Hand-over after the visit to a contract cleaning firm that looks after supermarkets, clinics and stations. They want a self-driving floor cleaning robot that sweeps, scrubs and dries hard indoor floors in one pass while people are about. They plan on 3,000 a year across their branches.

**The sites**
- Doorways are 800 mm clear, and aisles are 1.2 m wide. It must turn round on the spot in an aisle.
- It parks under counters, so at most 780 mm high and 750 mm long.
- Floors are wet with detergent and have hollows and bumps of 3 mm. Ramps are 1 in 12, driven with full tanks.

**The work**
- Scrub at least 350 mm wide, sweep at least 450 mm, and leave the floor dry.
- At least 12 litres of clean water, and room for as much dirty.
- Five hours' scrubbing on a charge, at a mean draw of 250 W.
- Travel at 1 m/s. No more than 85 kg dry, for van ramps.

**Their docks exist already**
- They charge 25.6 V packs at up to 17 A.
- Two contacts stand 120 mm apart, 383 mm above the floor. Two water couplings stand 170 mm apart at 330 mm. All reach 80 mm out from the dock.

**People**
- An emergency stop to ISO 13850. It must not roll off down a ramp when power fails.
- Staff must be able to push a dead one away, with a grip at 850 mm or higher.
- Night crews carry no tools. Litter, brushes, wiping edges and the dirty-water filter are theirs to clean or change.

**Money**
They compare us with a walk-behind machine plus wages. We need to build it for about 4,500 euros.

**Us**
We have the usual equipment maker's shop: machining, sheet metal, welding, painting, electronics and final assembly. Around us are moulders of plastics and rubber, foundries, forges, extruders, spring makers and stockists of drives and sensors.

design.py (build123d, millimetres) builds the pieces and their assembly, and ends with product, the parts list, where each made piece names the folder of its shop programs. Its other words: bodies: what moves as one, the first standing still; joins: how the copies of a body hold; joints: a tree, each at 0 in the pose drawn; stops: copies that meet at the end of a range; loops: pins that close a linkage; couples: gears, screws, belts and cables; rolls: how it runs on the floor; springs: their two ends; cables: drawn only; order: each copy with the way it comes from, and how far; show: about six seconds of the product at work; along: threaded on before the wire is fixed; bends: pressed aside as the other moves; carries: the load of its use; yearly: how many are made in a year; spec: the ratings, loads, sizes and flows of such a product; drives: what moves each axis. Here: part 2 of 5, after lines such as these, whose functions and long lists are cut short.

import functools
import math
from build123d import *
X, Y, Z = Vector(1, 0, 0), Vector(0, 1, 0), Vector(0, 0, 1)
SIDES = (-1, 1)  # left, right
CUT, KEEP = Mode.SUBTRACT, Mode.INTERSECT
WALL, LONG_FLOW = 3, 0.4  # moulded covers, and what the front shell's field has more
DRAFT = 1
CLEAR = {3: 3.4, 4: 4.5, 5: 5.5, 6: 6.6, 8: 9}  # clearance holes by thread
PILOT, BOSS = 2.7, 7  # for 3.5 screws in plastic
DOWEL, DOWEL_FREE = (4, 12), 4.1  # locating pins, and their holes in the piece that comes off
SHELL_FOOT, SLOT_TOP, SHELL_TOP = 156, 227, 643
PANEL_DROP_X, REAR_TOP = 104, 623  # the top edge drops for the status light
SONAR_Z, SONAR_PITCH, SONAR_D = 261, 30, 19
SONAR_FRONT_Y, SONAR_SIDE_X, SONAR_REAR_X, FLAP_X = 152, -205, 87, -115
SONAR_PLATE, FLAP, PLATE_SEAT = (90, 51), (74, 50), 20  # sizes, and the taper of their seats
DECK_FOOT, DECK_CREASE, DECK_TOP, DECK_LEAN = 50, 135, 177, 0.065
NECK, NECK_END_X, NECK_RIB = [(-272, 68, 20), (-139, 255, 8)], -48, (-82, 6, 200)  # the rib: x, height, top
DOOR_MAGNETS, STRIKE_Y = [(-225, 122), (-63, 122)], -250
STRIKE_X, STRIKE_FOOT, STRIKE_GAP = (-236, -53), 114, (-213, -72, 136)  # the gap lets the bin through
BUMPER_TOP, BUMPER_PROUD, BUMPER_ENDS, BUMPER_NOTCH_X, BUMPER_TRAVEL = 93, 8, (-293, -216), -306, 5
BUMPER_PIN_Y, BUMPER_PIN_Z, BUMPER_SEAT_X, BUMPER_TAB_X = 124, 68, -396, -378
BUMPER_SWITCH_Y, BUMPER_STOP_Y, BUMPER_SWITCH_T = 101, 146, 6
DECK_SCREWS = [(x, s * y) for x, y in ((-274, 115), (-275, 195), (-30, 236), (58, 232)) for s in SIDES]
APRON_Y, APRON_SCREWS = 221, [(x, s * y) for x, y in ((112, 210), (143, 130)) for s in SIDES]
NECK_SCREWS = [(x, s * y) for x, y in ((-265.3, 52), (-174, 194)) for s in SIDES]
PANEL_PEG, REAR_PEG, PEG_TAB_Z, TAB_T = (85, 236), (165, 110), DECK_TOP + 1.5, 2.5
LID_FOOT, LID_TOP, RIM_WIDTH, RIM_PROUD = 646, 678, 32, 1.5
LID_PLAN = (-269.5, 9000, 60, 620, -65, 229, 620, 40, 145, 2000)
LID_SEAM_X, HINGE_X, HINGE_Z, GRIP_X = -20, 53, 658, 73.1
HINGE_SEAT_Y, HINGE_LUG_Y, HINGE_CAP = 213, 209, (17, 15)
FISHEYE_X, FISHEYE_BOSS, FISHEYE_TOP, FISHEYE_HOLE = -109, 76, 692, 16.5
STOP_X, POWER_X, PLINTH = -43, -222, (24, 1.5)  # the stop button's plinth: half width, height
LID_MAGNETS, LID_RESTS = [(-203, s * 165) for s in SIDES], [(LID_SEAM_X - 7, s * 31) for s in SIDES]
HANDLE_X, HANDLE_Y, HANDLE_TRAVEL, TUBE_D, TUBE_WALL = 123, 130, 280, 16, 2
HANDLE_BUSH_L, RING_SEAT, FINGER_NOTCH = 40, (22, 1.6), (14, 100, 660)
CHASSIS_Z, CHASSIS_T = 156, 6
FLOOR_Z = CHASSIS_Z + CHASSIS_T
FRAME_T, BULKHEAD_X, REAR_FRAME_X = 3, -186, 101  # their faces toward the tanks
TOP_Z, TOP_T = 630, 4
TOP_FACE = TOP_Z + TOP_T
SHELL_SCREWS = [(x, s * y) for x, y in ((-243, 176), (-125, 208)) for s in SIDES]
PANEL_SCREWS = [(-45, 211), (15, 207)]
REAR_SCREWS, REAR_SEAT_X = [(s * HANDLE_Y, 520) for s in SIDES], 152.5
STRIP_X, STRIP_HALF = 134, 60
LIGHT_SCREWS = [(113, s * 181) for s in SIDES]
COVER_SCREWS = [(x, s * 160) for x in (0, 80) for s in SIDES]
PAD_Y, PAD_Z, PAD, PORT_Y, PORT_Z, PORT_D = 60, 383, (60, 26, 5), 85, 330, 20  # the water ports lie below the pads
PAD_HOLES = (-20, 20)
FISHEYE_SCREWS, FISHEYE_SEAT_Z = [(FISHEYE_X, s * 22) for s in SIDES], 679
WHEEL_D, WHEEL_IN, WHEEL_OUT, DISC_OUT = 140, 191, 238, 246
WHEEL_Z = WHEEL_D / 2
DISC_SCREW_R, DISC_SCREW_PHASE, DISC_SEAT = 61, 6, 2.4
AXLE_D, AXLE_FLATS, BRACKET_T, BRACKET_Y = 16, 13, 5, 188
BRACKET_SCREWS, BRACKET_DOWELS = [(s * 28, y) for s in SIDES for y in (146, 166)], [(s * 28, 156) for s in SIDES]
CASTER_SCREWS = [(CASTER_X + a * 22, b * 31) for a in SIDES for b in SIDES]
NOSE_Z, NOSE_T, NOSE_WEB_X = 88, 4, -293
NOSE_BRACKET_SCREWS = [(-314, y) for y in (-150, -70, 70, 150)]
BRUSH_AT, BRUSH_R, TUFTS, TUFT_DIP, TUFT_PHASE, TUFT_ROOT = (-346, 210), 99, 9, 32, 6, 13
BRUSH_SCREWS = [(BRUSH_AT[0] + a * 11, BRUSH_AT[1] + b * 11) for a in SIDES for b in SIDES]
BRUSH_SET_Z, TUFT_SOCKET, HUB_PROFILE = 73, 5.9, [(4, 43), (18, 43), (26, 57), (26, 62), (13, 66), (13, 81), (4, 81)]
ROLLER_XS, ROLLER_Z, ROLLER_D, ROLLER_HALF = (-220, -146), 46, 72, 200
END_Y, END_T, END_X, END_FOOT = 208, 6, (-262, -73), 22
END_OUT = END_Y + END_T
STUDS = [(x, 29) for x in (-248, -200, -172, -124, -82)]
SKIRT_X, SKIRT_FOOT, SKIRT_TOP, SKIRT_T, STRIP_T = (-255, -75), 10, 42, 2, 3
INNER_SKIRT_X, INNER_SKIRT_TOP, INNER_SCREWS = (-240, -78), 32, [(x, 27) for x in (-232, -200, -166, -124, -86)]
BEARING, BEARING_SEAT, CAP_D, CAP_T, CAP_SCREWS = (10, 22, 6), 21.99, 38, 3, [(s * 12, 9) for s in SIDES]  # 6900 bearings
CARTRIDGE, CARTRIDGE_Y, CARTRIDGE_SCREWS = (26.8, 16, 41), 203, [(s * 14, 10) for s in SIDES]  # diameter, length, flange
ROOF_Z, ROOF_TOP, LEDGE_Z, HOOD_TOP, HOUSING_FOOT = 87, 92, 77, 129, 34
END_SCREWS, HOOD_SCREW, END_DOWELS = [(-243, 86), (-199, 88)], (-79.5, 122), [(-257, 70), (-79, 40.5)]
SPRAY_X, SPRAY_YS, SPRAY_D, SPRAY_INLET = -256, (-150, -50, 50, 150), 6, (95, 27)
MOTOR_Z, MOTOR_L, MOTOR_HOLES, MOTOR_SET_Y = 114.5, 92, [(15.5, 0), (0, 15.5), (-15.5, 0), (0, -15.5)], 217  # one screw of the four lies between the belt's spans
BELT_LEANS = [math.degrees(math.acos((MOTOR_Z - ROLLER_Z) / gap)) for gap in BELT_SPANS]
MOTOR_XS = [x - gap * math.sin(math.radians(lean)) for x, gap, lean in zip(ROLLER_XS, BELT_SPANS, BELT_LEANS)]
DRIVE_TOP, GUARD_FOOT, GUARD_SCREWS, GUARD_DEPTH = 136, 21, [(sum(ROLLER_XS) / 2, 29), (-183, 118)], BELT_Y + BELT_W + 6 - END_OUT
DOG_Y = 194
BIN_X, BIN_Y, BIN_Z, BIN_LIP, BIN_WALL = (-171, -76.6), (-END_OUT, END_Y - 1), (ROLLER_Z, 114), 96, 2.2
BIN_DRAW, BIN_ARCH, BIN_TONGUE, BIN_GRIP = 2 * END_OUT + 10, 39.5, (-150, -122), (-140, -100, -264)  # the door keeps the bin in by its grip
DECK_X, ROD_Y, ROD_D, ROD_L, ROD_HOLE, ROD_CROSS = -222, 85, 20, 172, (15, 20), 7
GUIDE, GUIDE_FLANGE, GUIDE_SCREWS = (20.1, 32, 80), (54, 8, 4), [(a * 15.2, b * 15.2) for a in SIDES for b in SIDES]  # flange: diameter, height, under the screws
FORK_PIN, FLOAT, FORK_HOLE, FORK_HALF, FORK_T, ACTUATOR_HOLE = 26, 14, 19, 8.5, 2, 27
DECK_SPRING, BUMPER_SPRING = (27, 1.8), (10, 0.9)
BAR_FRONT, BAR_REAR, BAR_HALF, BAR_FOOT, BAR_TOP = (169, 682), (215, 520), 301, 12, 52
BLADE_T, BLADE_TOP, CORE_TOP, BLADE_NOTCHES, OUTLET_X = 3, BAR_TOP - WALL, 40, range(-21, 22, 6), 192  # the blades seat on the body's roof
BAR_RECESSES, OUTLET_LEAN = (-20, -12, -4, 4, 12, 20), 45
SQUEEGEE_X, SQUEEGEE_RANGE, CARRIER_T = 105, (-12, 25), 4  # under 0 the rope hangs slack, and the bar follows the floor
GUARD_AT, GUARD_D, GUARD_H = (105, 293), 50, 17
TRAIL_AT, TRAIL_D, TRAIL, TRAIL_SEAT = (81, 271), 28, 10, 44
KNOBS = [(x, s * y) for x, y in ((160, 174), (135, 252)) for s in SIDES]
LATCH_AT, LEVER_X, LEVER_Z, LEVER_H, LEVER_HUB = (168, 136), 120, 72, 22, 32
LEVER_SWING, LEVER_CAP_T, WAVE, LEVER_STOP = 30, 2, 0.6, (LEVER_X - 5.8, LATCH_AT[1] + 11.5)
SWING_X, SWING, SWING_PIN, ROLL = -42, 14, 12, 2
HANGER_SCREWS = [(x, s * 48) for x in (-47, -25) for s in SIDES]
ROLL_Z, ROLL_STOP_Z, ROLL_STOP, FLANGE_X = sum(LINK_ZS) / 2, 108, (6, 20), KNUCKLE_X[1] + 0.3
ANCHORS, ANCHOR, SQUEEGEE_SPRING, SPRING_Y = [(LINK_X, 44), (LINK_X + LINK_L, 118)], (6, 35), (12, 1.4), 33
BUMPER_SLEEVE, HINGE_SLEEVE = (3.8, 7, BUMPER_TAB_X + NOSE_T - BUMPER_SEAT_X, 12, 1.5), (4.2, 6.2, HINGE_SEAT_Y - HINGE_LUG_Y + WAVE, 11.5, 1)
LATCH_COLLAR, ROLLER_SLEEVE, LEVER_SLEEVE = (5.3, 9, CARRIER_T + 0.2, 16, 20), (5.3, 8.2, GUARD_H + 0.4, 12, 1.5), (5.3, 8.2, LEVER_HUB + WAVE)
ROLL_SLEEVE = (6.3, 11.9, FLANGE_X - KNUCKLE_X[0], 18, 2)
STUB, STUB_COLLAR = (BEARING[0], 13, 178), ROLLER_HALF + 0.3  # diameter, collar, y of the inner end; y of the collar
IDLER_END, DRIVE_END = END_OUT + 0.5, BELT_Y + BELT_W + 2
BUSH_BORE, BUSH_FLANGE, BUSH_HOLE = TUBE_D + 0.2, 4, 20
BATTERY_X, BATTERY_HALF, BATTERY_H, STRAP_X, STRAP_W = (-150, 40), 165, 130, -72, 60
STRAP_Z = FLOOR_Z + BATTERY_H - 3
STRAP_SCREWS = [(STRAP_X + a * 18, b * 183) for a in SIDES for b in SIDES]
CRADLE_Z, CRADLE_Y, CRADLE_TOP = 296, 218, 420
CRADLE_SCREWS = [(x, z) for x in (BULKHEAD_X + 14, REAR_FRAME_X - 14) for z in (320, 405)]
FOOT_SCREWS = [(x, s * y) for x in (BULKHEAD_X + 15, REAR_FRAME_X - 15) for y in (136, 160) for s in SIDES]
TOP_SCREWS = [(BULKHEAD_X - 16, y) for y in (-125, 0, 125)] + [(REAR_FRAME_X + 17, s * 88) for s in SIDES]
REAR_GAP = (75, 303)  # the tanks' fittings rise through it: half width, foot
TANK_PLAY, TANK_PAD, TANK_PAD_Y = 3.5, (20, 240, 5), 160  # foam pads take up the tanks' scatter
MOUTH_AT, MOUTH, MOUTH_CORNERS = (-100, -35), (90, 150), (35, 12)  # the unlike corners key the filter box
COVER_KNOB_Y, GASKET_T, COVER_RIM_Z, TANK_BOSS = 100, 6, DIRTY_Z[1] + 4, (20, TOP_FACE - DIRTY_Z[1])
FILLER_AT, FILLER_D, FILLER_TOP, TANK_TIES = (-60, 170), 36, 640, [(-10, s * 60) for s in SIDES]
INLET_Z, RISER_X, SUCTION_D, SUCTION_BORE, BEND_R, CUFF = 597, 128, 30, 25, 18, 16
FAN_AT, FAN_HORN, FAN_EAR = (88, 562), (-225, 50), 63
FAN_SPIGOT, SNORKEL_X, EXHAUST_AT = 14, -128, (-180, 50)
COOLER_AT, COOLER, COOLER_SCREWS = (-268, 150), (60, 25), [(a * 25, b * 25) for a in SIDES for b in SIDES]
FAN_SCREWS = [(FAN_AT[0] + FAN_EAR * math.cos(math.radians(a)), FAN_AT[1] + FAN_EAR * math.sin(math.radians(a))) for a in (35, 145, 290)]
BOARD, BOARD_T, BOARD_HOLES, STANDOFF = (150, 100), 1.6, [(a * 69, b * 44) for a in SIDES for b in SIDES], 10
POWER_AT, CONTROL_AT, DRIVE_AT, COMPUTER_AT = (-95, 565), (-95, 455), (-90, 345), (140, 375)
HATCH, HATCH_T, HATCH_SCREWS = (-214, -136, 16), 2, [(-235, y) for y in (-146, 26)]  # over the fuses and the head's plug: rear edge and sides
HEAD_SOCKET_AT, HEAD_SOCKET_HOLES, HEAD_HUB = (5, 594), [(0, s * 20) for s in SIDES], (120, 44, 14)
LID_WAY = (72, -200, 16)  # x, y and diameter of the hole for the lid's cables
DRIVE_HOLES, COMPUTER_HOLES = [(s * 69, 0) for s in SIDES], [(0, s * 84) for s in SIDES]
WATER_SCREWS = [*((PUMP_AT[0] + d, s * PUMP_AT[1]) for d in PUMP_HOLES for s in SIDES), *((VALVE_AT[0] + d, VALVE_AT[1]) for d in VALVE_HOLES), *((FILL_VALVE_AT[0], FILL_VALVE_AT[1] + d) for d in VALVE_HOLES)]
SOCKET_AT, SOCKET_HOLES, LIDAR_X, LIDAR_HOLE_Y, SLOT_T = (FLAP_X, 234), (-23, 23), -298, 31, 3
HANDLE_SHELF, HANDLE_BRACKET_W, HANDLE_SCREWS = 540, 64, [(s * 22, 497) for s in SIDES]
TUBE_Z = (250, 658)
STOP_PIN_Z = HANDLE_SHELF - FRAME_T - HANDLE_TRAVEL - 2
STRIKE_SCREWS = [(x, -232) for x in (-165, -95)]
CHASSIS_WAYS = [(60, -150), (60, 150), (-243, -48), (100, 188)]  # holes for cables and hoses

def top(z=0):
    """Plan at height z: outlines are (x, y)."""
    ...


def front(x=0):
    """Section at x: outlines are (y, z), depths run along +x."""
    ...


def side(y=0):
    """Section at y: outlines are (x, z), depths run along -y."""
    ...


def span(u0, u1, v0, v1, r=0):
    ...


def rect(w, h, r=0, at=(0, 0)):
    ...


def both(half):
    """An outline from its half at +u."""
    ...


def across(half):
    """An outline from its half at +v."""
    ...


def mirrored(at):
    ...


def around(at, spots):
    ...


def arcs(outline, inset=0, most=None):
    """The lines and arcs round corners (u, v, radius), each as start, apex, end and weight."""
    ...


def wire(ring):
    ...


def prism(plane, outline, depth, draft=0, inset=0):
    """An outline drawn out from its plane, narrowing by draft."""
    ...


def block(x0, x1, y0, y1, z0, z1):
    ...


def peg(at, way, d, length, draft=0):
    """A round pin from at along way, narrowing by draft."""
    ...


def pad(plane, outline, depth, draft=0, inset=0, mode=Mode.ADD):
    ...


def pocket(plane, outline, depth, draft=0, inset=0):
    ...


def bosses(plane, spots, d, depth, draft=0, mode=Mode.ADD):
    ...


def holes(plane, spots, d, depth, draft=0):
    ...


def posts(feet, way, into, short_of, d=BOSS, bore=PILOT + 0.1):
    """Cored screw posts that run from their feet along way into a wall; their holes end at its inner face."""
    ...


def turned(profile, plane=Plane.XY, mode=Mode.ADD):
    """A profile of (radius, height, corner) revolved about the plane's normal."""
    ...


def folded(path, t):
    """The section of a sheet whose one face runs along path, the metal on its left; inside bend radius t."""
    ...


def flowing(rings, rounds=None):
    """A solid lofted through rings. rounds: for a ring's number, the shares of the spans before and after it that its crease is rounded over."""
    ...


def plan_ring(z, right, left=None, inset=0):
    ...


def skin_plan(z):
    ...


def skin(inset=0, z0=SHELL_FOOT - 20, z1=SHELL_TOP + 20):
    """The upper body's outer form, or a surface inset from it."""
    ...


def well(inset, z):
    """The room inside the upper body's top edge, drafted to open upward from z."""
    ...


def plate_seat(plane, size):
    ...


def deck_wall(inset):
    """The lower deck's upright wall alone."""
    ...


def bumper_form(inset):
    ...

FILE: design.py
def make_bumper():
    with BuildPart() as bumper:
        add(bumper_form(0))
        add(bumper_form(WALL - 0.4), mode=CUT)
        add(deck_wall(1.5), mode=CUT)
        add(deck_wall(-1.65) & block(BUMPER_NOTCH_X - BUMPER_TRAVEL - 2, 300, -300, 300, 0, 200), mode=CUT)
        add(prism(side(0), span(-500, BUMPER_ENDS[0], DECK_FOOT - 0.5, BUMPER_TOP + 0.5, 12), 300).fuse(prism(side(0), span(-500, BUMPER_ENDS[1], DECK_FOOT - 0.5, BUMPER_TOP + 0.5, 12), -300)), mode=KEEP)
        # posts for the pins, the switches and the stops
        for y, x, d, bore in ((BUMPER_PIN_Y, BUMPER_SEAT_X, 10, PILOT + 0.1), (BUMPER_SWITCH_Y, BUMPER_TAB_X - BUMPER_SWITCH_T - 3.5, 8, 4.4), (BUMPER_STOP_Y, BUMPER_TAB_X - BUMPER_TRAVEL, 8, 4.4)):
            posts([(x, s * y, BUMPER_PIN_Z) for s in SIDES], -X, bumper_form(1.2), bumper_form(WALL - 0.5), d, bore)
    return bumper.part


@functools.cache
def crown_form(inset):
    """The form that lid and handle grip share."""
    rows = [(LID_FOOT - inset, 0), (LID_TOP - 7 - inset / 2, 2), (LID_TOP - inset, 17), (LID_TOP - inset, 24)]
    return flowing([plan_ring(z, LID_PLAN, inset=inset + d) for z, d in rows], {1: (0.5, 0.5), 2: (0.49, 1)})


@functools.cache
def crown_field(inset, z0=LID_FOOT - 20, z1=LID_TOP + 20):
    """What lies within the rim."""
    return flowing([plan_ring(z, LID_PLAN, inset=RIM_WIDTH + inset - (z - LID_TOP) * 0.02) for z in (z0, z1)])


def plinth(inset):
    """Under the stop button, from the camera's boss to the lid's seam."""
    return prism(top(LID_TOP - RIM_PROUD - inset - 1), span(FISHEYE_X, LID_SEAM_X - 2, -PLINTH[0], PLINTH[0], 5), PLINTH[1] + 1, 20, inset=0.8 * inset - 0.4)


def make_lid():
    field_z = LID_TOP - RIM_PROUD
    with BuildPart() as lid:
        add(crown_form(0))
        add(crown_field(0, field_z), mode=CUT)
        turned([(0, field_z - 1), (FISHEYE_BOSS / 2 + 9, field_z - 1), (FISHEYE_BOSS / 2 + 0.3, field_z + 0.3, 3), (FISHEYE_BOSS / 2 - 2, FISHEYE_TOP, 5), (0, FISHEYE_TOP)], Plane((FISHEYE_X, 0, 0)))
        add(plinth(0))
        add(crown_form(WALL).cut(crown_field(-WALL, field_z - WALL)), mode=CUT)
        turned([(0, field_z - 4), (FISHEYE_BOSS / 2 - 2, field_z - 4), (FISHEYE_BOSS / 2 - 4.5, FISHEYE_TOP - WALL, 2), (0, FISHEYE_TOP - WALL)], Plane((FISHEYE_X, 0, 0)), CUT)
        add(plinth(WALL), mode=CUT)
        add(crown_field(0.5) & block(LID_SEAM_X, 200, -300, 300, 600, 700), mode=CUT)
        pad(side(300), [(-300, LID_FOOT - 1, 0), (HINGE_X + 15.5, LID_FOOT - 1, 10), (HINGE_X + 15.5, LID_TOP + 0.5, 20), (FISHEYE_X + 60, LID_TOP + 0.5, 0), (FISHEYE_X + 60, 700, 0), (-300, 700, 0)], 600, mode=KEEP)
        for s in SIDES:
            add(prism(top(HINGE_Z - 9.5), span(HINGE_X - 11, HINGE_X + 11, s * (HINGE_LUG_Y + 0.55), s * 230), 30, -0.6) & crown_form(1.4))
            pocket(side(s * HINGE_SEAT_Y), rect(*HINGE_CAP, 4, (HINGE_X, HINGE_Z)), -s * 8)
            holes(side(s * HINGE_SEAT_Y), [(HINGE_X, HINGE_Z)], 6.5, s * 4)
        bosses(top(FISHEYE_SEAT_Z), FISHEYE_SCREWS, BOSS, FISHEYE_TOP - FISHEYE_SEAT_Z - 2, -DRAFT)
        holes(top(FISHEYE_SEAT_Z), FISHEYE_SCREWS, PILOT, 10)
        holes(top(FISHEYE_TOP), [(FISHEYE_X, 0)], 56, -0.8)
        holes(top(FISHEYE_TOP), [(FISHEYE_X, 0)], FISHEYE_HOLE, -WALL)
        holes(top(field_z + PLINTH[1]), [(STOP_X, 0)], 22.3, -WALL)  # 22 mm panel hole, IEC 60947-5-1
        holes(top(field_z), [(POWER_X, 0)], 19.2, -WALL)
        # Posts stand on the top plate: two hold magnets, and two, just clear of it, take a blow on the stop button
        for spots, foot, d, bore in ((LID_MAGNETS, TOP_FACE, 12.6, 9), (LID_RESTS, TOP_FACE + 0.5, 10, 7)):
            bosses(top(foot), spots, d, field_z - foot - WALL / 2, -0.6)
            holes(top(foot), spots, bore, field_z - foot - WALL, 0.5)
        holes(top(TOP_FACE), LID_MAGNETS, 10.1, 3)
    return lid.part


def make_top_cover():
    field_z = LID_TOP - RIM_PROUD
    form = lambda inset: flowing([plan_ring(z, LID_PLAN, inset=RIM_WIDTH + 1.2 + inset + d) for z, d in ((LID_FOOT - inset, 0), (field_z - inset, 1))]) & prism(top(600), span(LID_SEAM_X + 0.8 + inset, 300, -300, 300), 100, DRAFT)
    with BuildPart() as cover:
        add(form(0))
        add(form(WALL - 0.4), mode=CUT)
        bosses(top(TOP_FACE), COVER_SCREWS, BOSS, field_z - TOP_FACE - 1.5, -0.6)
        holes(top(TOP_FACE), COVER_SCREWS, CLEAR[4], 19, 0.5)
        holes(top(TOP_FACE + 19), COVER_SCREWS, PILOT + 0.1, field_z - TOP_FACE - 21.4, 0.5)
    return cover.part


def grip_form(inset):
    return crown_form(inset).cut(crown_field(-inset)) & prism(top(600), span(GRIP_X - 0.7 + inset, 300, -300, 300), 100, 0.6)


def finger_notches():
    near, far, height = FINGER_NOTCH
    return [prism(front(LID_PLAN[8] - 12), [(s * (near - 2), LID_FOOT - 6, 0), (s * (far + 2), LID_FOOT - 6, 0), (s * far, height, 6), (s * near, height, 6)], 20) for s in SIDES]


def make_handle_grip():
    tubes = [(HANDLE_X, s * HANDLE_Y) for s in SIDES]
    with BuildPart() as grip:
        add(grip_form(0))
        add(grip_form(WALL), mode=CUT)
        add([peg((x, y, TOP_FACE), Z, TUBE_D + 4.5, 45, -0.6) & crown_form(1.5).fuse(block(100, 140, -150, 150, 630, LID_FOOT + 5)) for x, y in tubes])
        holes(top(TOP_FACE), tubes, TUBE_D + 0.46, TUBE_Z[1] - TOP_FACE, 0.5)
        add([peg((x, y, TUBE_Z[1] - 1), Z, TUBE_D - 1.5, 25, DRAFT) & crown_form(WALL) for x, y in tubes], mode=CUT)
        add(finger_notches(), mode=CUT)
    return grip.part


def make_light_guide():
    with BuildPart() as guide:
        add(skin(0, REAR_TOP + 0.3, SHELL_TOP))
        add([skin(2.5, 600, TOP_FACE), well(2.5, TOP_FACE - 0.5)], mode=CUT)
        pad(top(600), span(PANEL_DROP_X - 10, 200, -300, 300), 60, 0.6, mode=KEEP)
        add([prism(top(TOP_FACE), span(x - 8, 150, y - math.copysign(8, y), math.copysign(220, y), 4), TAB_T) & skin(1.2) for x, y in LIGHT_SCREWS])
        holes(top(TOP_FACE), LIGHT_SCREWS, 5, WALL)
    return guide.part


def plate_face(size, depth=0):
    """The body's curve, at a depth under a plate's face."""
    return Solid.make_cylinder(650 - depth, 140, Plane((0, -70, (size[0] / 3) ** 2 / 1300 - 650 + 0.3), z_dir=Y))


def snap_plate(size):
    """A plate that lies in a tapered seat of the wall and snaps behind it; its face is z = 0."""
    w, h = size
    with BuildPart() as plate:
        add(plate_seat(Plane.XY, (w - 0.4, h - 0.4)))
        add(plate_face(size), mode=KEEP)
        add(plate_face(size, 2.4), mode=CUT)
        for s in SIDES:
            edge = h / 2 - 1.5
            pad(front(-7), [(s * y, z) for y, z in ((edge - 1.7, -1), (edge, -1), (edge, -3.5), (edge + 1, -3.5), (edge + 1, -4.3), (edge - 0.4, -7), (edge - 1.5, -7))], 14)
        pocket(top(2), rect(8, 3, 1, (0, -h / 2)), -2.1)
    return plate.part


def make_sonar_plate():
    heads = [(s * SONAR_PITCH / 2, 0) for s in SIDES]
    with BuildPart() as plate:
        add(snap_plate(SONAR_PLATE))
        bosses(top(-0.8), heads, SONAR_D + 6, -4.7, DRAFT)
        holes(top(1.5), heads, SONAR_D + 7, -4, 30)
        holes(top(0), heads, SONAR_D, -6)
    return plate.part


def make_side_flap():
    return snap_plate(FLAP)


def make_hinge_cap():
    with BuildPart() as cap:
        pad(top(), rect(*HINGE_CAP, 4), 3, inset=-0.03)
        pad(top(3), rect(*HINGE_CAP, 4), 4.5, 8, inset=-0.03)
        pocket(top(), rect(*HINGE_CAP, 4), 3, inset=1.2)
        pocket(top(3), rect(*HINGE_CAP, 4), 2.8, 8, inset=1.2)
        for v in (-2.5, 0, 2.5):
            pocket(top(7.5), rect(7, 1.1, 0, (0, v)), -0.4)
    return cap.part


# ---------------------------------------------------------------- steel frame

def make_chassis():
    face = top(CHASSIS_Z)
    with BuildPart() as chassis:
        pad(face, across([(-332, 165, 20), (-262, 225, 30), (-170, 245, 20), (40, 245, 20), (130, 219, 25), (158, 105, 20), (158, 55, 10), (126, 35, 10)]), CHASSIS_T)
        holes(face, DECK_SCREWS + APRON_SCREWS, CLEAR[4], CHASSIS_T)
        holes(face, NOSE_BRACKET_SCREWS, CLEAR[6], CHASSIS_T)
        holes(face, [p for spot in BRACKET_SCREWS for p in mirrored(spot)], 6, CHASSIS_T)
        holes(face, [p for spot in BRACKET_DOWELS for p in mirrored(spot)], DOWEL[0] - 0.02, CHASSIS_T)
        holes(face, FOOT_SCREWS + STRAP_SCREWS + HANGER_SCREWS + [p for rod in mirrored((DECK_X, ROD_Y)) for p in around(rod, GUIDE_SCREWS)], 5, CHASSIS_T)
        holes(face, WATER_SCREWS + STRIKE_SCREWS + [p for x in (DECK_X, SQUEEGEE_X) for p in mirrored((x, ACTUATOR_HOLE))], 4, CHASSIS_T)
        holes(face, mirrored((DECK_X, ROD_Y)), GUIDE[1] + 0.3, CHASSIS_T)
        holes(face, [(DECK_X, 0), (SQUEEGEE_X, 0), (SWING_X, 0)], 21, CHASSIS_T)
        holes(face, [EXHAUST_AT], SUCTION_D + 6, CHASSIS_T)
        holes(face, CHASSIS_WAYS, 24, CHASSIS_T)
    return chassis.part


def make_wheel_bracket():
    """The right one; the left is the same, turned about z."""
    with BuildPart() as bracket:
        pad(front(-42), folded([(BRACKET_Y, 44), (BRACKET_Y, CHASSIS_Z), (134, CHASSIS_Z)], BRACKET_T), 84)
        pad(side(200), both([(30, 46, 14), (42, 135, 0), (42, 170, 0)]), 80, mode=KEEP)
        add(peg((0, 170, WHEEL_Z), Y, AXLE_D + 0.2, 25) & block(-AXLE_FLATS / 2 - 0.1, AXLE_FLATS / 2 + 0.1, 160, 200, 0, 100), mode=CUT)
        holes(top(CHASSIS_Z), BRACKET_SCREWS, CLEAR[6], -BRACKET_T)
        holes(top(CHASSIS_Z), BRACKET_DOWELS, DOWEL_FREE, -BRACKET_T)
    return bracket.part


def make_nose_bracket():
    floor = top(NOSE_Z)
    with BuildPart() as bracket:
        pad(side(170), folded([(-362, NOSE_Z), (NOSE_WEB_X, NOSE_Z), (NOSE_WEB_X, CHASSIS_Z), (-326, CHASSIS_Z)], NOSE_T), 340)
        pad(floor, [(-370, -160, 4), (-306, -160, 0), (-306, 170, 0), (-322, 180, 0), (-322, BRUSH_AT[1] + 24, 22), (-370, BRUSH_AT[1] + 24, 22)], NOSE_T)
        for s in SIDES:
            pad(side(s * 88), folded([(BUMPER_TAB_X + NOSE_T, 55), (BUMPER_TAB_X + NOSE_T, NOSE_Z), (-365, NOSE_Z)], NOSE_T), -s * 66)
        holes(front(BUMPER_TAB_X), [(s * BUMPER_PIN_Y, BUMPER_PIN_Z) for s in SIDES], 7.4, NOSE_T)
        holes(floor, CASTER_SCREWS, CLEAR[6], NOSE_T)
        holes(floor, BRUSH_SCREWS, CLEAR[3], NOSE_T)
        holes(floor, [BRUSH_AT], 14.2, NOSE_T)
        holes(top(CHASSIS_Z), NOSE_BRACKET_SCREWS, 6, -NOSE_T)
        pocket(front(NOSE_WEB_X), rect(140, 34, 12, (0, 122)), -NOSE_T)
    return bracket.part


def cross_frame(x, way, top_half):
    """An upright plate on two feet, its face at x; feet and side flanges point along way, the top flange the other way."""
    t, back = FRAME_T, x - way * FRAME_T
    foot = [(x + way * 26, FLOOR_Z), (back, FLOOR_Z), (back, 200)]
    head = [(x, 600), (x, TOP_Z), (x - way * 26, TOP_Z)]
    wing = lambda s: [(x + way * 26, s * (CRADLE_Y + t)), (back, s * (CRADLE_Y + t)), (back, s * 200)]
    with BuildPart() as frame:
        edge = CRADLE_Y - t
        pad(front(x), both([(100, 284, 20), (124, 240, 20), (124, 200, 0), (172, 200, 0), (172, 240, 15), (edge, 290, 6), (edge, 440, 10), (180, TOP_Z - 2 * t, 6)]), -way * t)
        pad(side(top_half), folded(head[::way], t), 2 * top_half)
        for s in SIDES:
            pad(side(s * 124), folded(foot[::-way], t), -s * 48)
            pad(top(304), folded(wing(s)[::way * s], t), 116)
            holes(side(s * CRADLE_Y), [p for p in CRADLE_SCREWS if abs(p[0] - x) < 30], CLEAR[3], -s * t)
        holes(top(FLOOR_Z), [p for p in FOOT_SCREWS if abs(p[0] - x) < 30], CLEAR[5], t)
        holes(top(TOP_Z), [p for p in TOP_SCREWS if abs(p[0] - x) < 30], 3, -t)
    return frame.part


def make_bulkhead():
    face = front(BULKHEAD_X)
    with BuildPart() as bulkhead:
        add(cross_frame(BULKHEAD_X, 1, 145))
        holes(face, around(POWER_AT, BOARD_HOLES) + around(CONTROL_AT, BOARD_HOLES), 4.2, -FRAME_T)
        holes(face, FAN_SCREWS + around(DRIVE_AT, DRIVE_HOLES) + around(COMPUTER_AT, COMPUTER_HOLES) + around(HEAD_SOCKET_AT, HEAD_SOCKET_HOLES), 3, -FRAME_T)
        holes(face, [FAN_AT], 64, -FRAME_T)
    return bulkhead.part


def make_rear_frame():
    face, (half, foot) = front(REAR_FRAME_X), REAR_GAP
    with BuildPart() as frame:
        add(cross_frame(REAR_FRAME_X, -1, 100))
        pocket(face, span(-half, half, foot, TOP_Z + 20, 8), 30)
        holes(face, [p for s in SIDES for p in around((s * HANDLE_Y, 0), HANDLE_SCREWS)], 3, FRAME_T)
    return frame.part


def make_tank_pad():
    with BuildPart() as cushion:
        pad(top(), rect(*TANK_PAD[:2], 3), TANK_PAD[2])
    return cushion.part


def make_tank_cradle():
    x0, x1 = BULKHEAD_X + 4.5, REAR_FRAME_X - 4.5
    with BuildPart() as cradle:
        pad(front(x0 + 2.5), folded([(-CRADLE_Y, CRADLE_TOP), (-CRADLE_Y, CRADLE_Z), (CRADLE_Y, CRADLE_Z), (CRADLE_Y, CRADLE_TOP)], FRAME_T), x1 - x0 - 5)
        pad(side(205), folded([(x0, CRADLE_Z - 16), (x0, CRADLE_Z), (x1, CRADLE_Z), (x1, CRADLE_Z - 16)], FRAME_T), 410)
        pocket(side(230), rect(190, 66, 15, ((x0 + x1) / 2, 360)), 460)
        holes(side(230), CRADLE_SCREWS, 3, 460)
        holes(top(CRADLE_Z), [(70, s * 190) for s in SIDES], 12, FRAME_T)
    return cradle.part

def make_top_plate():
    face, lug_y = top(TOP_Z), HINGE_LUG_Y
    edge = lug_y - 2 * TOP_T
    with BuildPart() as plate:
        pad(face, across([(-256, 183, 14), (-205, 205, 40), (-110, 222, 100), (26, 216, 6), (32, edge, 0), (80, edge, 0), (112, 196, 14), (134, 172, 20), (139, 60, 100)]), TOP_T)
        for s in SIDES:
            pad(front(HINGE_X - 5.5), folded([(s * (edge - 5), TOP_Z), (s * lug_y, TOP_Z), (s * lug_y, HINGE_Z - 8)][::s], TOP_T), 11)
            pad(side(s * lug_y), around((HINGE_X, HINGE_Z), both([(5.5, -8, 0), (5.5, 6, 5)])), s * TOP_T)
        holes(side(220), [(HINGE_X, HINGE_Z)], 4, 440)
        bosses(face, [LID_WAY], LID_WAY[2] + 8, TOP_T)
        holes(face, [LID_WAY], LID_WAY[2], TOP_T)
        pocket(face, rect(MOUTH[0] + 36, 2 * COVER_KNOB_Y + 30, 30, MOUTH_AT), TOP_T)
        pocket(face, span(-280, *HATCH, 8), TOP_T)
        holes(face, [FILLER_AT], FILLER_D + 8, TOP_T)
        holes(face, TOP_SCREWS, CLEAR[3], TOP_T)
        holes(face, COVER_SCREWS, CLEAR[4], TOP_T)
        holes(face, SHELL_SCREWS + LIGHT_SCREWS + HATCH_SCREWS + [p for spot in PANEL_SCREWS for p in mirrored(spot)], 4, TOP_T)
        holes(face, [(HANDLE_X, s * HANDLE_Y + d * BUSH_HOLE) for s in SIDES for d in SIDES], 3, TOP_T)
        holes(face, [(HANDLE_X, s * HANDLE_Y) for s in SIDES], TUBE_D + 1.5, TOP_T)
        pocket(face, span(STRIP_X - 4, STRIP_X + 10, -STRIP_HALF - 20, -STRIP_HALF - 2, 3), TOP_T)
    return plate.part


def make_service_hatch():
    with BuildPart() as hatch:
        pad(top(TOP_FACE), span(-264, HATCH[0] + 7, HATCH_SCREWS[0][1] - 9, HATCH_SCREWS[1][1] + 9, 12), HATCH_T)
        holes(top(TOP_FACE), HATCH_SCREWS, CLEAR[4], HATCH_T)
    return hatch.part


def make_slot_plate():
    face = top(SLOT_TOP)
    with BuildPart() as plate:
        add(Solid.extrude(Face(wire(plan_ring(SLOT_TOP, skin_plan(SLOT_TOP + SLOT_T), inset=WALL + 1))), Z * SLOT_T))
        pocket(face, across([(-254, 76, 12), (-205, 144, 12), (-205, 179, 8), (-150, 179, 8), (-150, 218, 8), (FLAP_X + 35, 218, 0), (FLAP_X + 35, 300, 0), (300, 300, 0)]), SLOT_T)
        holes(face, NECK_SCREWS, CLEAR[4], SLOT_T)
        holes(face, [(LIDAR_X, 0)], 47, SLOT_T)
        pocket(face, rect(14, 10, 2, (NECK[0][0], 0)), SLOT_T)  # room for the deck cover's gate
        holes(face, [(LIDAR_X, s * LIDAR_HOLE_Y) for s in SIDES] + [(SOCKET_AT[0] + d, s * SOCKET_AT[1]) for d in SOCKET_HOLES for s in SIDES] + around(COOLER_AT, COOLER_SCREWS), 3, SLOT_T)
        for u in range(-21, 22, 7):  # the cooling air comes in from the lidar's slot
            pocket(face, rect(4, 54 - 0.8 * abs(u), 1.9, (COOLER_AT[0] + u, COOLER_AT[1])), SLOT_T)
    return plate.part


def make_battery_strap():
    y, z = BATTERY_HALF + 1, STRAP_Z
    with BuildPart() as strap:
        pad(front(STRAP_X - STRAP_W / 2), folded([(-y - 27, FLOOR_Z), (-y, FLOOR_Z), (-y, z), (y, z), (y, FLOOR_Z), (y + 27, FLOOR_Z)], FRAME_T), STRAP_W)
        holes(top(FLOOR_Z), STRAP_SCREWS, CLEAR[5], FRAME_T)
    return strap.part


def make_strap_pad():
    with BuildPart() as cushion:
        pad(top(), rect(STRAP_W - 4, 2 * BATTERY_HALF - 20, 4), 3)
    return cushion.part


def make_handle_bracket():
    """One round each tube; y = 0 is the tube."""
    x, z = REAR_FRAME_X + 2 * FRAME_T, HANDLE_SHELF - FRAME_T
    with BuildPart() as bracket:
        pad(side(HANDLE_BRACKET_W / 2), folded([(x, 477), (x, z), (REAR_SEAT_X - FRAME_T, z), (REAR_SEAT_X - FRAME_T, 510)], FRAME_T), HANDLE_BRACKET_W)
        holes(front(x), HANDLE_SCREWS, CLEAR[3], -FRAME_T)
        holes(front(REAR_SEAT_X), [(0, REAR_SCREWS[0][1])], 3, -FRAME_T)
        holes(top(z), [(HANDLE_X, 0)], TUBE_D + 1.5, FRAME_T)
        holes(top(z), mirrored((HANDLE_X, BUSH_HOLE)), 3, FRAME_T)
    return bracket.part


def make_door_strike():
    with BuildPart() as strike:
        pad(front(STRIKE_X[0]), folded([(STRIKE_Y + 28, CHASSIS_Z), (STRIKE_Y, CHASSIS_Z), (STRIKE_Y, STRIKE_FOOT)], FRAME_T), STRIKE_X[1] - STRIKE_X[0])
        pocket(side(STRIKE_Y), span(*STRIKE_GAP[:2], 90, STRIKE_GAP[2], 3), -FRAME_T)
        holes(top(CHASSIS_Z), STRIKE_SCREWS, CLEAR[4], -FRAME_T)
    return strike.part


def make_charging_pad():
    with BuildPart() as charging:
        with BuildSketch():
            RectangleRounded(*PAD[:2], 5)
            with Locations([(u, 0) for u in PAD_HOLES]):
                Circle(1.5, mode=CUT)
            Circle(2.5, mode=CUT)
        extrude(amount=PAD[2])
    return charging.part


# ---------------------------------------------------------------- wheels and side brush

def disc_screws():
    return [(DISC_SCREW_R * math.cos(a), DISC_SCREW_R * math.sin(a)) for a in (math.radians(DISC_SCREW_PHASE + 60 * k) for k in range(6))]


def make_wheel_disc():
    h = DISC_OUT - WHEEL_OUT
    with BuildPart() as disc:
        turned([(0, h), (48, h, 10), (54, 4.5, 6), (67, 4.5, 1.5), (67.5, 0), (52, 0), (46, h - 2.5, 6), (0, h - 2.5)])
        holes(top(4.5), disc_screws(), 7, DISC_SEAT - 4.5, 5)
        holes(top(), disc_screws(), CLEAR[3], 4)
    return disc.part


def tuft_frame(k):
    """A tuft's root; its z runs out and down along the tuft."""
    turn, dip = math.radians(TUFT_PHASE + 360 * k / TUFTS), math.radians(TUFT_DIP)
    out = Vector(math.cos(turn), math.sin(turn))
    return Plane(out * TUFT_ROOT + Z * (3.1 + (BRUSH_R - TUFT_ROOT) * math.tan(dip)), x_dir=Z.cross(out), z_dir=out * math.cos(dip) - Z * math.sin(dip))


def make_brush_hub():
    with BuildPart() as hub:
        turned(HUB_PROFILE)
        add([peg(tuft_frame(k).origin, tuft_frame(k).z_dir, TUFT_SOCKET, 18) for k in range(TUFTS)], mode=CUT)
        add(peg((0, 0, BRUSH_SET_Z), X, 5, 15), mode=CUT)
    return hub.part


# ---------------------------------------------------------------- brush deck and lifts

def housing_section():
    """Front wall, a ledge for the spray rail, a roof for the lift, a hood that turns the litter into the bin, and the bin's two rails."""
    (x0, x1), inner = END_X, HOOD_TOP - WALL
    outside = [(x0, HOUSING_FOOT, 1), (x0, LEDGE_Z, 1), (-249, LEDGE_Z, 1), (-249, ROOF_TOP, 2), (-202, ROOF_TOP, 1), (-202, 100, 4), (-173, HOOD_TOP, 7), (x1, HOOD_TOP, 3), (x1, 36, 2)]
    rails = [(-83.5, 36, 2), (-83.5, BIN_Z[0] - WALL, 1), (-92, BIN_Z[0] - WALL, 1), (-92, BIN_Z[0], 1), (x1 - WALL, BIN_Z[0], 0.5), (x1 - WALL, BIN_Z[1] + 0.6, 0.5), (-84, BIN_Z[1] + 0.6, 1), (-84, inner, 2)]
    inside = [(-171.8, inner, 4), (-199, 98.8, 2), (-194.5, 92, 3), (-194.5, 83.5, 2), (-203.5, 83.5, 2), (-203.5, ROOF_Z, 1), (-238.5, ROOF_Z, 1), (-238.5, 81.5, 2), (-246, 81.5, 1),
              (-246, LEDGE_Z - WALL, 2), (-251.5, LEDGE_Z - WALL, 1), (-251.5, 65.5, 2), (x0 + WALL, 65.5, 1), (x0 + WALL, HOUSING_FOOT, 1)]
    return outside + rails + inside


HOUSING_ENDS = {-1: END_SCREWS, 1: [*END_SCREWS, HOOD_SCREW]}
END_TAP, END_PIN = (12, 15), 9  # depths of thread, its drill and the dowels' holes


def make_roller_housing():
    with BuildPart() as housing:
        pad(side(END_Y), housing_section(), 2 * END_Y)
        for s, spots in HOUSING_ENDS.items():
            holes(side(s * END_Y), spots, 4, s * END_TAP[0])
            holes(side(s * END_Y), spots, 3.3, s * END_TAP[1])
            holes(side(s * END_Y), END_DOWELS, DOWEL[0] - 0.02, s * END_PIN)
        holes(top(ROOF_TOP), mirrored((DECK_X, ROD_Y)), CLEAR[8], ROOF_Z - ROOF_TOP)
        holes(top(ROOF_TOP), mirrored((DECK_X, FORK_HOLE)), CLEAR[3], ROOF_Z - ROOF_TOP)
        holes(top(LEDGE_Z), [(SPRAY_X, y) for y in SPRAY_YS], SPRAY_D - 0.1, -14)
    return housing.part


def make_idler_plate():
    """Drawn as (x, z). Behind the thumb screws its edge is the bin's left rail."""
    rail = BIN_Z[0] - 0.3
    outline = [(END_X[0], END_FOOT, 2), (END_X[1], END_FOOT, 2), (END_X[1], rail, 1), (BIN_X[0] - 1, rail, 0), (BIN_X[0] - 1, BIN_Z[1], 3), (-188, BIN_Z[1], 6), (-205, 94, 6), (END_X[0], 94, 12)]
    with BuildPart() as plate:
        pad(top(), outline, END_T)
        add(peg((ROLLER_XS[1], ROLLER_Z, 0), Z, 2 * BIN_ARCH - 0.6, END_T) & block(*END_X, rail - 5, 120, 0, END_T))
        holes(top(), [(x, ROLLER_Z) for x in ROLLER_XS], BEARING_SEAT, END_T)
        holes(top(), [p for x in ROLLER_XS for p in around((x, ROLLER_Z), CAP_SCREWS)], 3, END_T)
        holes(top(), HOUSING_ENDS[-1], CLEAR[4], END_T)
        holes(top(), END_DOWELS, DOWEL_FREE, END_T)
        holes(top(), STUDS, 4, END_T)
    return plate.part


def make_drive_plate():
    """Drawn as (x, z)."""
    nose = MOTOR_XS[0] - 23
    with BuildPart() as plate:
        pad(top(), [(END_X[0], END_FOOT, 28), (END_X[1], END_FOOT, 4), (END_X[1], DRIVE_TOP, 8), (nose, DRIVE_TOP, 20), (nose, 98, 20), (END_X[0], 60, 20)], END_T)
        holes(top(), [(x, ROLLER_Z) for x in ROLLER_XS], CARTRIDGE[0] + 0.3, END_T)
        holes(top(), INNER_SCREWS + [p for x in ROLLER_XS for p in around((x, ROLLER_Z), CARTRIDGE_SCREWS)], 3, END_T)
        holes(top(), HOUSING_ENDS[1], CLEAR[4], END_T)
        holes(top(), END_DOWELS, DOWEL_FREE, END_T)
        holes(top(), GUARD_SCREWS, 4, END_T)
        pocket(top(), span(BIN_TONGUE[0] - 1, BIN_TONGUE[1] + 1, BIN_Z[1] - BIN_WALL - 0.2, BIN_Z[1] + 3.6, 0.5), END_T)
        for x, lean in zip(MOTOR_XS, BELT_LEANS):  # slots along each belt tension it
            seat = Plane(Pos(x, MOTOR_Z) * Rot(0, 0, lean))
            pocket(seat, rect(14.4, 16.8, 7.1), END_T)
            for spot in MOTOR_HOLES:
                pocket(seat, rect(4.4, 6, 2.1, spot), END_T)
    return plate.part


def skirt_blank(x, foot, t):
    with BuildPart() as blank:
        pad(top(), span(*x, foot, SKIRT_TOP, 1.5), t)
        holes(top(), [(u, ROLLER_Z) for u in ROLLER_XS], CAP_D + 1, t)
        holes(top(), STUDS, CLEAR[4], t)
    return blank.part


def make_skirt():
    return skirt_blank(SKIRT_X, SKIRT_FOOT, SKIRT_T)


def make_skirt_strip():
    return skirt_blank((END_X[0] + 4, END_X[1]), END_FOOT, STRIP_T)


def inner_blank(foot):
    with BuildPart() as blank:
        pad(top(), span(*INNER_SKIRT_X, foot, INNER_SKIRT_TOP, 1.5), SKIRT_T)
        holes(top(), INNER_SCREWS, CLEAR[3], SKIRT_T)
    return blank.part


def make_right_skirt():
    return inner_blank(SKIRT_FOOT)


def make_right_strip():
    return inner_blank(END_FOOT)


def make_bearing_cap():
    with BuildPart() as cap:
        turned([(5.6, 1), (9.3, 1), (9.3, 0), (CAP_D / 2, 0), (CAP_D / 2, CAP_T, 1), (11.5, CAP_T), (11, CAP_T - 0.6), (5.6, CAP_T - 0.6)])
        holes(top(), CAP_SCREWS, CLEAR[3], CAP_T)
    return cap.part


CARTRIDGE_FLANGE, SHOULDER_D, LEAD_IN = (END_OUT - CARTRIDGE_Y, END_OUT - CARTRIDGE_Y + CAP_T), 19.5, 0.4


def make_bearing_cartridge():
    """Two bearings, each pressed against the shoulder between them, carry a drive shaft and its belt."""
    (d, length, flange), (z0, z1), seat, w, c = CARTRIDGE, CARTRIDGE_FLANGE, BEARING_SEAT / 2, BEARING[2], LEAD_IN
    outside = [(d / 2 - c, 0), (d / 2, c), (d / 2, z0), (flange / 2, z0), (flange / 2, z1), (d / 2, z1), (d / 2, length - c), (d / 2 - c, length)]
    inside = [(seat + c, length), (seat, length - c), (seat, length - w), (SHOULDER_D / 2, length - w), (SHOULDER_D / 2, w), (seat, w), (seat, c), (seat + c, 0)]
    with BuildPart() as cartridge:
        turned(outside + inside)
        holes(top(z0), CARTRIDGE_SCREWS, CLEAR[3], CAP_T)
    return cartridge.part


def stub_sizes(seat, end):
    """For a stub whose bearing begins at y = seat: its length inward, its collar's width and its length outward."""
    return seat - STUB[2], seat - STUB_COLLAR, end - seat


def stub_shaft(inner, gap, length):
    """From the roller's bore outward; z = 0 is the bearing's inner face."""
    r, collar = STUB[0] / 2, STUB[1] / 2
    with BuildPart() as shaft:
        turned([(0, -inner), (r - 0.5, -inner), (r, 0.5 - inner), (r, -gap), (collar, -gap), (collar, 0), (r, 0), (r, length - 0.5), (r - 0.5, length), (0, length)])
    return shaft.part


def make_idler_shaft():
    return stub_shaft(*stub_sizes(END_Y, IDLER_END))


def make_drive_shaft():
    with BuildPart() as shaft:
        add(stub_shaft(*stub_sizes(CARTRIDGE_Y, DRIVE_END)))
        add(peg((0, -8, DOG_Y - CARTRIDGE_Y), Y, 3, 16), mode=CUT)
    return shaft.part


def make_belt_guard():
    """Drawn as (x, z), its rim on z = 0 and its crown below."""
    (x, _), ear = GUARD_SCREWS
    notch = [(x - 20, GUARD_FOOT, 16), (x, GUARD_FOOT + 20, 7), (x + 20, GUARD_FOOT, 16)]
    outline = [(-233, GUARD_FOOT, 24), *notch, (-77, GUARD_FOOT, 24.5), (-215, DRIVE_TOP, 22), (-310, DRIVE_TOP, 22)]
    with BuildPart() as guard:
        pad(top(), [(x - 22, GUARD_FOOT + 1), (x + 22, GUARD_FOOT + 1), (x, GUARD_FOOT + 22)], -2.5)
        bosses(top(), [ear], 20, -2.5)
        pad(top(), outline, -GUARD_DEPTH, DRAFT)
        pocket(top(), outline, 2 - GUARD_DEPTH, DRAFT, inset=2)
        holes(top(), GUARD_SCREWS, CLEAR[4], -2.5)
    return guard.part


def bin_form(inset):
    """Its floor arches over the rear roller."""
    tray = prism(top(BIN_Z[1]), span(*BIN_X, *BIN_Y, 6), BIN_Z[0] - BIN_Z[1] + inset, DRAFT, inset)
    return tray.cut(peg((ROLLER_XS[1], -300, ROLLER_Z - 1), Y, 2 * (BIN_ARCH + 1 + inset), 600))


def make_litter_bin():
    """A drawer as wide as the rollers. Its tongue rests in the drive plate."""
    rim, grip = top(BIN_Z[1]), span(*BIN_GRIP, BIN_Y[0] + BIN_WALL, 5)
    with BuildPart() as box:
        pad(rim, grip, -10, DRAFT)
        pocket(top(BIN_Z[1] - 10), grip, 10 - BIN_WALL, DRAFT, inset=1.8)
        pad(rim, span(*BIN_TONGUE, BIN_Y[1] - 8, END_OUT + 3, 6), -BIN_WALL)
        add(bin_form(0))
        add(bin_form(BIN_WALL), mode=CUT)
        pocket(front(BIN_X[0] - 1), [(BIN_Y[0] + 9, BIN_LIP, 4), (BIN_Y[1] - 9, BIN_LIP, 4), (BIN_Y[1] - 7, BIN_Z[1] + 1, 0), (BIN_Y[0] + 7, BIN_Z[1] + 1, 0)], 6)
        add([prism(top(BIN_Z[0]), rect(7, 2.5, 0, (-97, y)), BIN_WALL) for y in range(-180, 181, 20)], mode=CUT)  # water drains ahead of the squeegee
    return box.part


def make_guide_rod():
    """A bar through the cross hole holds it while its screw is tightened."""
    r, (tapped, drilled) = ROD_D / 2, ROD_HOLE
    with BuildPart() as rod:
        turned([(4, 0), (r - 0.5, 0), (r, 0.5), (r, ROD_L - 1), (r - 1, ROD_L), (0, ROD_L), (0, drilled), (3.4, drilled), (3.4, tapped), (4, tapped)])
        add(peg((-r - 1, 0, ROD_L - ROD_CROSS), X, 5, ROD_D + 2), mode=CUT)
    return rod.part


def moulded_bush():
    with BuildPart() as bush:
        pad(top(), rect(26, 2 * BUSH_HOLE + 13, 9), BUSH_FLANGE, DRAFT)
        holes(top(), [(0, s * BUSH_HOLE) for s in SIDES], CLEAR[3], BUSH_FLANGE)
        bosses(top(), [(0, 0)], 22, HANDLE_BUSH_L, 0.6)
        turned([(0, 0), (TUBE_D / 2 + 0.7, 0), (TUBE_D / 2 - 0.1, 1), (TUBE_D / 2 - 0.7, HANDLE_BUSH_L), (0, HANDLE_BUSH_L)], mode=CUT)
        holes(top(), [(0, 0)], *RING_SEAT)
    return bush.part


def make_handle_bush():
    with BuildPart() as bush:
        add(moulded_bush())
        holes(top(), [(0, 0)], BUSH_BORE, HANDLE_BUSH_L)
    return bush.part


def make_friction_ring():
    """Squeezed by a fifth in the handle bush's seat, and stretched over the tube."""
    return coil(RING_SEAT[0] - 1.6, 2.5, 2)


def make_lift_fork():
    """The actuator's pin lifts at the top of the slots, and leaves the deck free to ride up."""
    h = FORK_PIN + 10
    with BuildPart() as fork:
        pad(side(10), folded([(-FORK_HALF, h), (-FORK_HALF, 0), (FORK_HALF, 0), (FORK_HALF, h)], FORK_T), 20)
        pad(top(), rect(2 * FORK_HALF - 4 * FORK_T, 2 * FORK_HOLE + 14, 3), FORK_T)
        holes(top(), [(0, s * FORK_HOLE) for s in SIDES], 3, FORK_T)
        pocket(front(-12), span(-2.65, 2.65, FORK_PIN - FLOAT - 2.5, FORK_PIN + 2.5, 2.5), 24)
    return fork.part


def coil(d, wire_d, length):
    with BuildPart() as spring:
        with BuildSketch():
            Circle(d / 2)
            Circle(d / 2 - wire_d, mode=CUT)
        extrude(amount=length)
    return spring.part


def make_deck_spring():
    return coil(*DECK_SPRING, CHASSIS_Z - ROOF_TOP)


def spring_ends(s):
    """Where a squeegee spring's hooks leave their pins."""
    a, b = (Vector(x, s * SPRING_Y, z) for x, z in ANCHORS)
    step = (b - a).normalized() * ANCHOR[0] / 2
    return a + step, b - step


def make_squeegee_spring():
    return coil(*SQUEEGEE_SPRING, math.dist(*ANCHORS) - ANCHOR[0])


def make_bumper_spring():
    return coil(*BUMPER_SPRING, BUMPER_TAB_X - BUMPER_SEAT_X)


def top_hat(bore, d, length, flange, thick):
    """A sleeve that stands on z = 0, with a flange above."""
    with BuildPart() as sleeve:
        turned([(bore / 2, 0), (d / 2 - 0.3, 0), (d / 2, 0.3), (d / 2, length), (flange / 2, length), (flange / 2, length + thick - 0.3), (flange / 2 - 0.3, length + thick), (bore / 2, length + thick)])
    return sleeve.part


def make_bumper_sleeve():
    return top_hat(*BUMPER_SLEEVE)


def make_hinge_sleeve():
    return top_hat(*HINGE_SLEEVE)


def make_latch_collar():
    return top_hat(*LATCH_COLLAR)


def make_roll_sleeve():
    return top_hat(*ROLL_SLEEVE)


def make_roller_sleeve():
    return top_hat(*ROLLER_SLEEVE)


def make_lever_sleeve():
    bore, d, length = LEVER_SLEEVE
    with BuildPart() as sleeve:
        turned([(bore / 2, 0), (d / 2 - 0.3, 0), (d / 2, 0.3), (d / 2, length - 0.3), (d / 2 - 0.3, length), (bore / 2, length)])
    return sleeve.part


def make_handle_tube():
    with BuildPart() as tube:
        add(coil(TUBE_D, TUBE_WALL, TUBE_Z[1] - TUBE_Z[0]))
        add(peg((-10, 0, STOP_PIN_Z - TUBE_Z[0]), X, 4, 20), mode=CUT)
    return tube.part


# ---------------------------------------------------------------- squeegee

def bow(wall, inset, z0, z1, draft=0):
    """All that lies ahead of one of the squeegee's arcs."""
    return peg((wall[0] - wall[1], 0, z0), Z * (z1 - z0), 2 * (wall[1] + inset), abs(z1 - z0), draft)


def crescent(inset, z0, z1, half, draft=0.6):
    """Between the two arcs, narrowing from z0 to z1."""
    return bow(BAR_REAR, -inset, z0, z1, draft).cut(bow(BAR_FRONT, inset, z0, z1, -draft)) & prism(top(z0), span(50, 260, -half, half), z1 - z0, draft)


def make_squeegee_body():
    roof = BAR_TOP - WALL
    with BuildPart() as body:
        add(crescent(0, BAR_TOP, BAR_FOOT, BAR_HALF + 3))
        for s in SIDES:
            arm = [(x, s * y, r) for x, y, r in ((TRAIL_AT[0] - 13, TRAIL_AT[1] - 13, 12), (125, 248, 3), (112, 300, 3), (96, 302, 8), (TRAIL_AT[0] - 13, TRAIL_AT[1] + 10, 12))]
            pad(top(BAR_TOP), arm, TRAIL_SEAT - BAR_TOP, 1)
            add(prism(top(TRAIL_SEAT), arm, roof - TRAIL_SEAT, 2, inset=WALL) & bow(BAR_FRONT, -0.1, TRAIL_SEAT - 1, BAR_TOP, 1), mode=CUT)
            gusset = [(roof + 0.5, span(91, 103, s * 294.5, s * 297.5)), (BAR_FOOT + 6, span(101.5, 103, s * 294.9, s * 297.1))]
            add(Solid.make_loft([Pos(0, 0, z) * wire(arcs(outline)) for z, outline in gusset], ruled=True))
        add(crescent(WALL, BAR_FOOT, roof, BAR_HALF), mode=CUT)
        for angle in BAR_RECESSES:
            pocket(Plane(Pos(BAR_FRONT[0] - BAR_FRONT[1], 0, BAR_FOOT) * Rot(0, 0, angle)), rect(6, 14, 0, (BAR_FRONT[1] - 1.7, 0)), 11, DRAFT)
        bosses(top(roof), mirrored(TRAIL_AT), 13, TRAIL_SEAT - roof, DRAFT)
        bosses(top(roof), mirrored(GUARD_AT) + mirrored(LATCH_AT), 11.5, -7.5, DRAFT)
        holes(top(BAR_TOP), mirrored(GUARD_AT) + mirrored(LATCH_AT), 6, -8.6)
        holes(top(BAR_TOP), mirrored(TRAIL_AT), CLEAR[6], -10)
        holes(top(BAR_TOP), KNOBS, CLEAR[5], -WALL)
        holes(top(BAR_TOP), [(OUTLET_X, 0)], 26, -WALL)
    return body.part


def make_squeegee_core():
    """The knobs draw it up between the blades, which it seats on the body's roof and wedges against its walls."""
    grip, roof = WALL + BLADE_T - 0.55, BAR_TOP - WALL
    with BuildPart() as core:
        add(crescent(grip, BAR_FOOT + 2, CORE_TOP, 280))
        add(crescent(grip + 2.5, BAR_FOOT + 2, CORE_TOP - 2.5, 277.5), mode=CUT)
        bosses(top(CORE_TOP), KNOBS, 12, roof - CORE_TOP, DRAFT)
        holes(top(roof), KNOBS, 6, -9)
        bosses(top(CORE_TOP), [(OUTLET_X, 0)], 25.4, 26, 0.6)
        holes(top(CORE_TOP - 3), [(OUTLET_X, 0)], 21.4, 30, 0.6)
    return core.part


def blade_sweep(wall):
    """Inside radius and half angle of a blade."""
    r = wall[1] + WALL if wall is BAR_FRONT else wall[1] - WALL - BLADE_T
    return r, math.degrees(math.asin((BAR_HALF - (16 if wall is BAR_FRONT else 2.5)) / r))


def blade(wall):
    r, half = blade_sweep(wall)
    with BuildPart() as strip:
        with BuildSketch(Plane.XZ.rotated((0, 0, -half))):
            with Locations((r, 0)):
                Rectangle(BLADE_T, BLADE_TOP, align=Align.MIN)
        revolve(axis=Axis.Z, revolution_arc=2 * half)
        if wall is BAR_FRONT:  # notches let the water in
            add([Rot(0, 0, a) * block(r - 5, r + 8, -2, 2, 0, 4) for a in BLADE_NOTCHES], mode=CUT)
    return strip.part


def make_front_blade():
    return blade(BAR_FRONT)


def make_rear_blade():
    return blade(BAR_REAR)


def make_squeegee_carrier():
    face, (x, y), t = top(BAR_TOP), LATCH_AT, CARRIER_T
    with BuildPart() as carrier:
        pad(side(36), folded([(FLANGE_X, ROLL_STOP_Z + 11), (FLANGE_X, BAR_TOP), (SQUEEGEE_X, BAR_TOP)], t), 72)
        pad(front(FLANGE_X - 1), both([(40, BAR_TOP - 1, 0), (40, 66, 0), (14, ROLL_STOP_Z + 11, 6)]), 40, mode=KEEP)
        pad(face, across([(FLANGE_X + 3 * t, 60, 10), (LEVER_X - 14, y + 18, 10), (x + 16, y + 18, 5), (x + 16, y - 26, 8), (SQUEEGEE_X + 34, 40, 25)]), t)
        for s in SIDES:
            pocket(face, span(x - 4.7, x + 30, s * y - 4.7, s * y + 4.7, 4.6), t)
        holes(face, [*mirrored((LEVER_X, y)), (SQUEEGEE_X, 0)], 5, t)
        holes(face, mirrored(LEVER_STOP), DOWEL[0] - 0.02, t)
        holes(front(FLANGE_X), [(0, ROLL_Z)], CLEAR[6], t)
        holes(front(FLANGE_X), [(0, ROLL_STOP_Z)], round(ROLL_STOP[0] + 2 * (ROLL_STOP_Z - ROLL_Z) * math.radians(ROLL), 1), t)
    return carrier.part
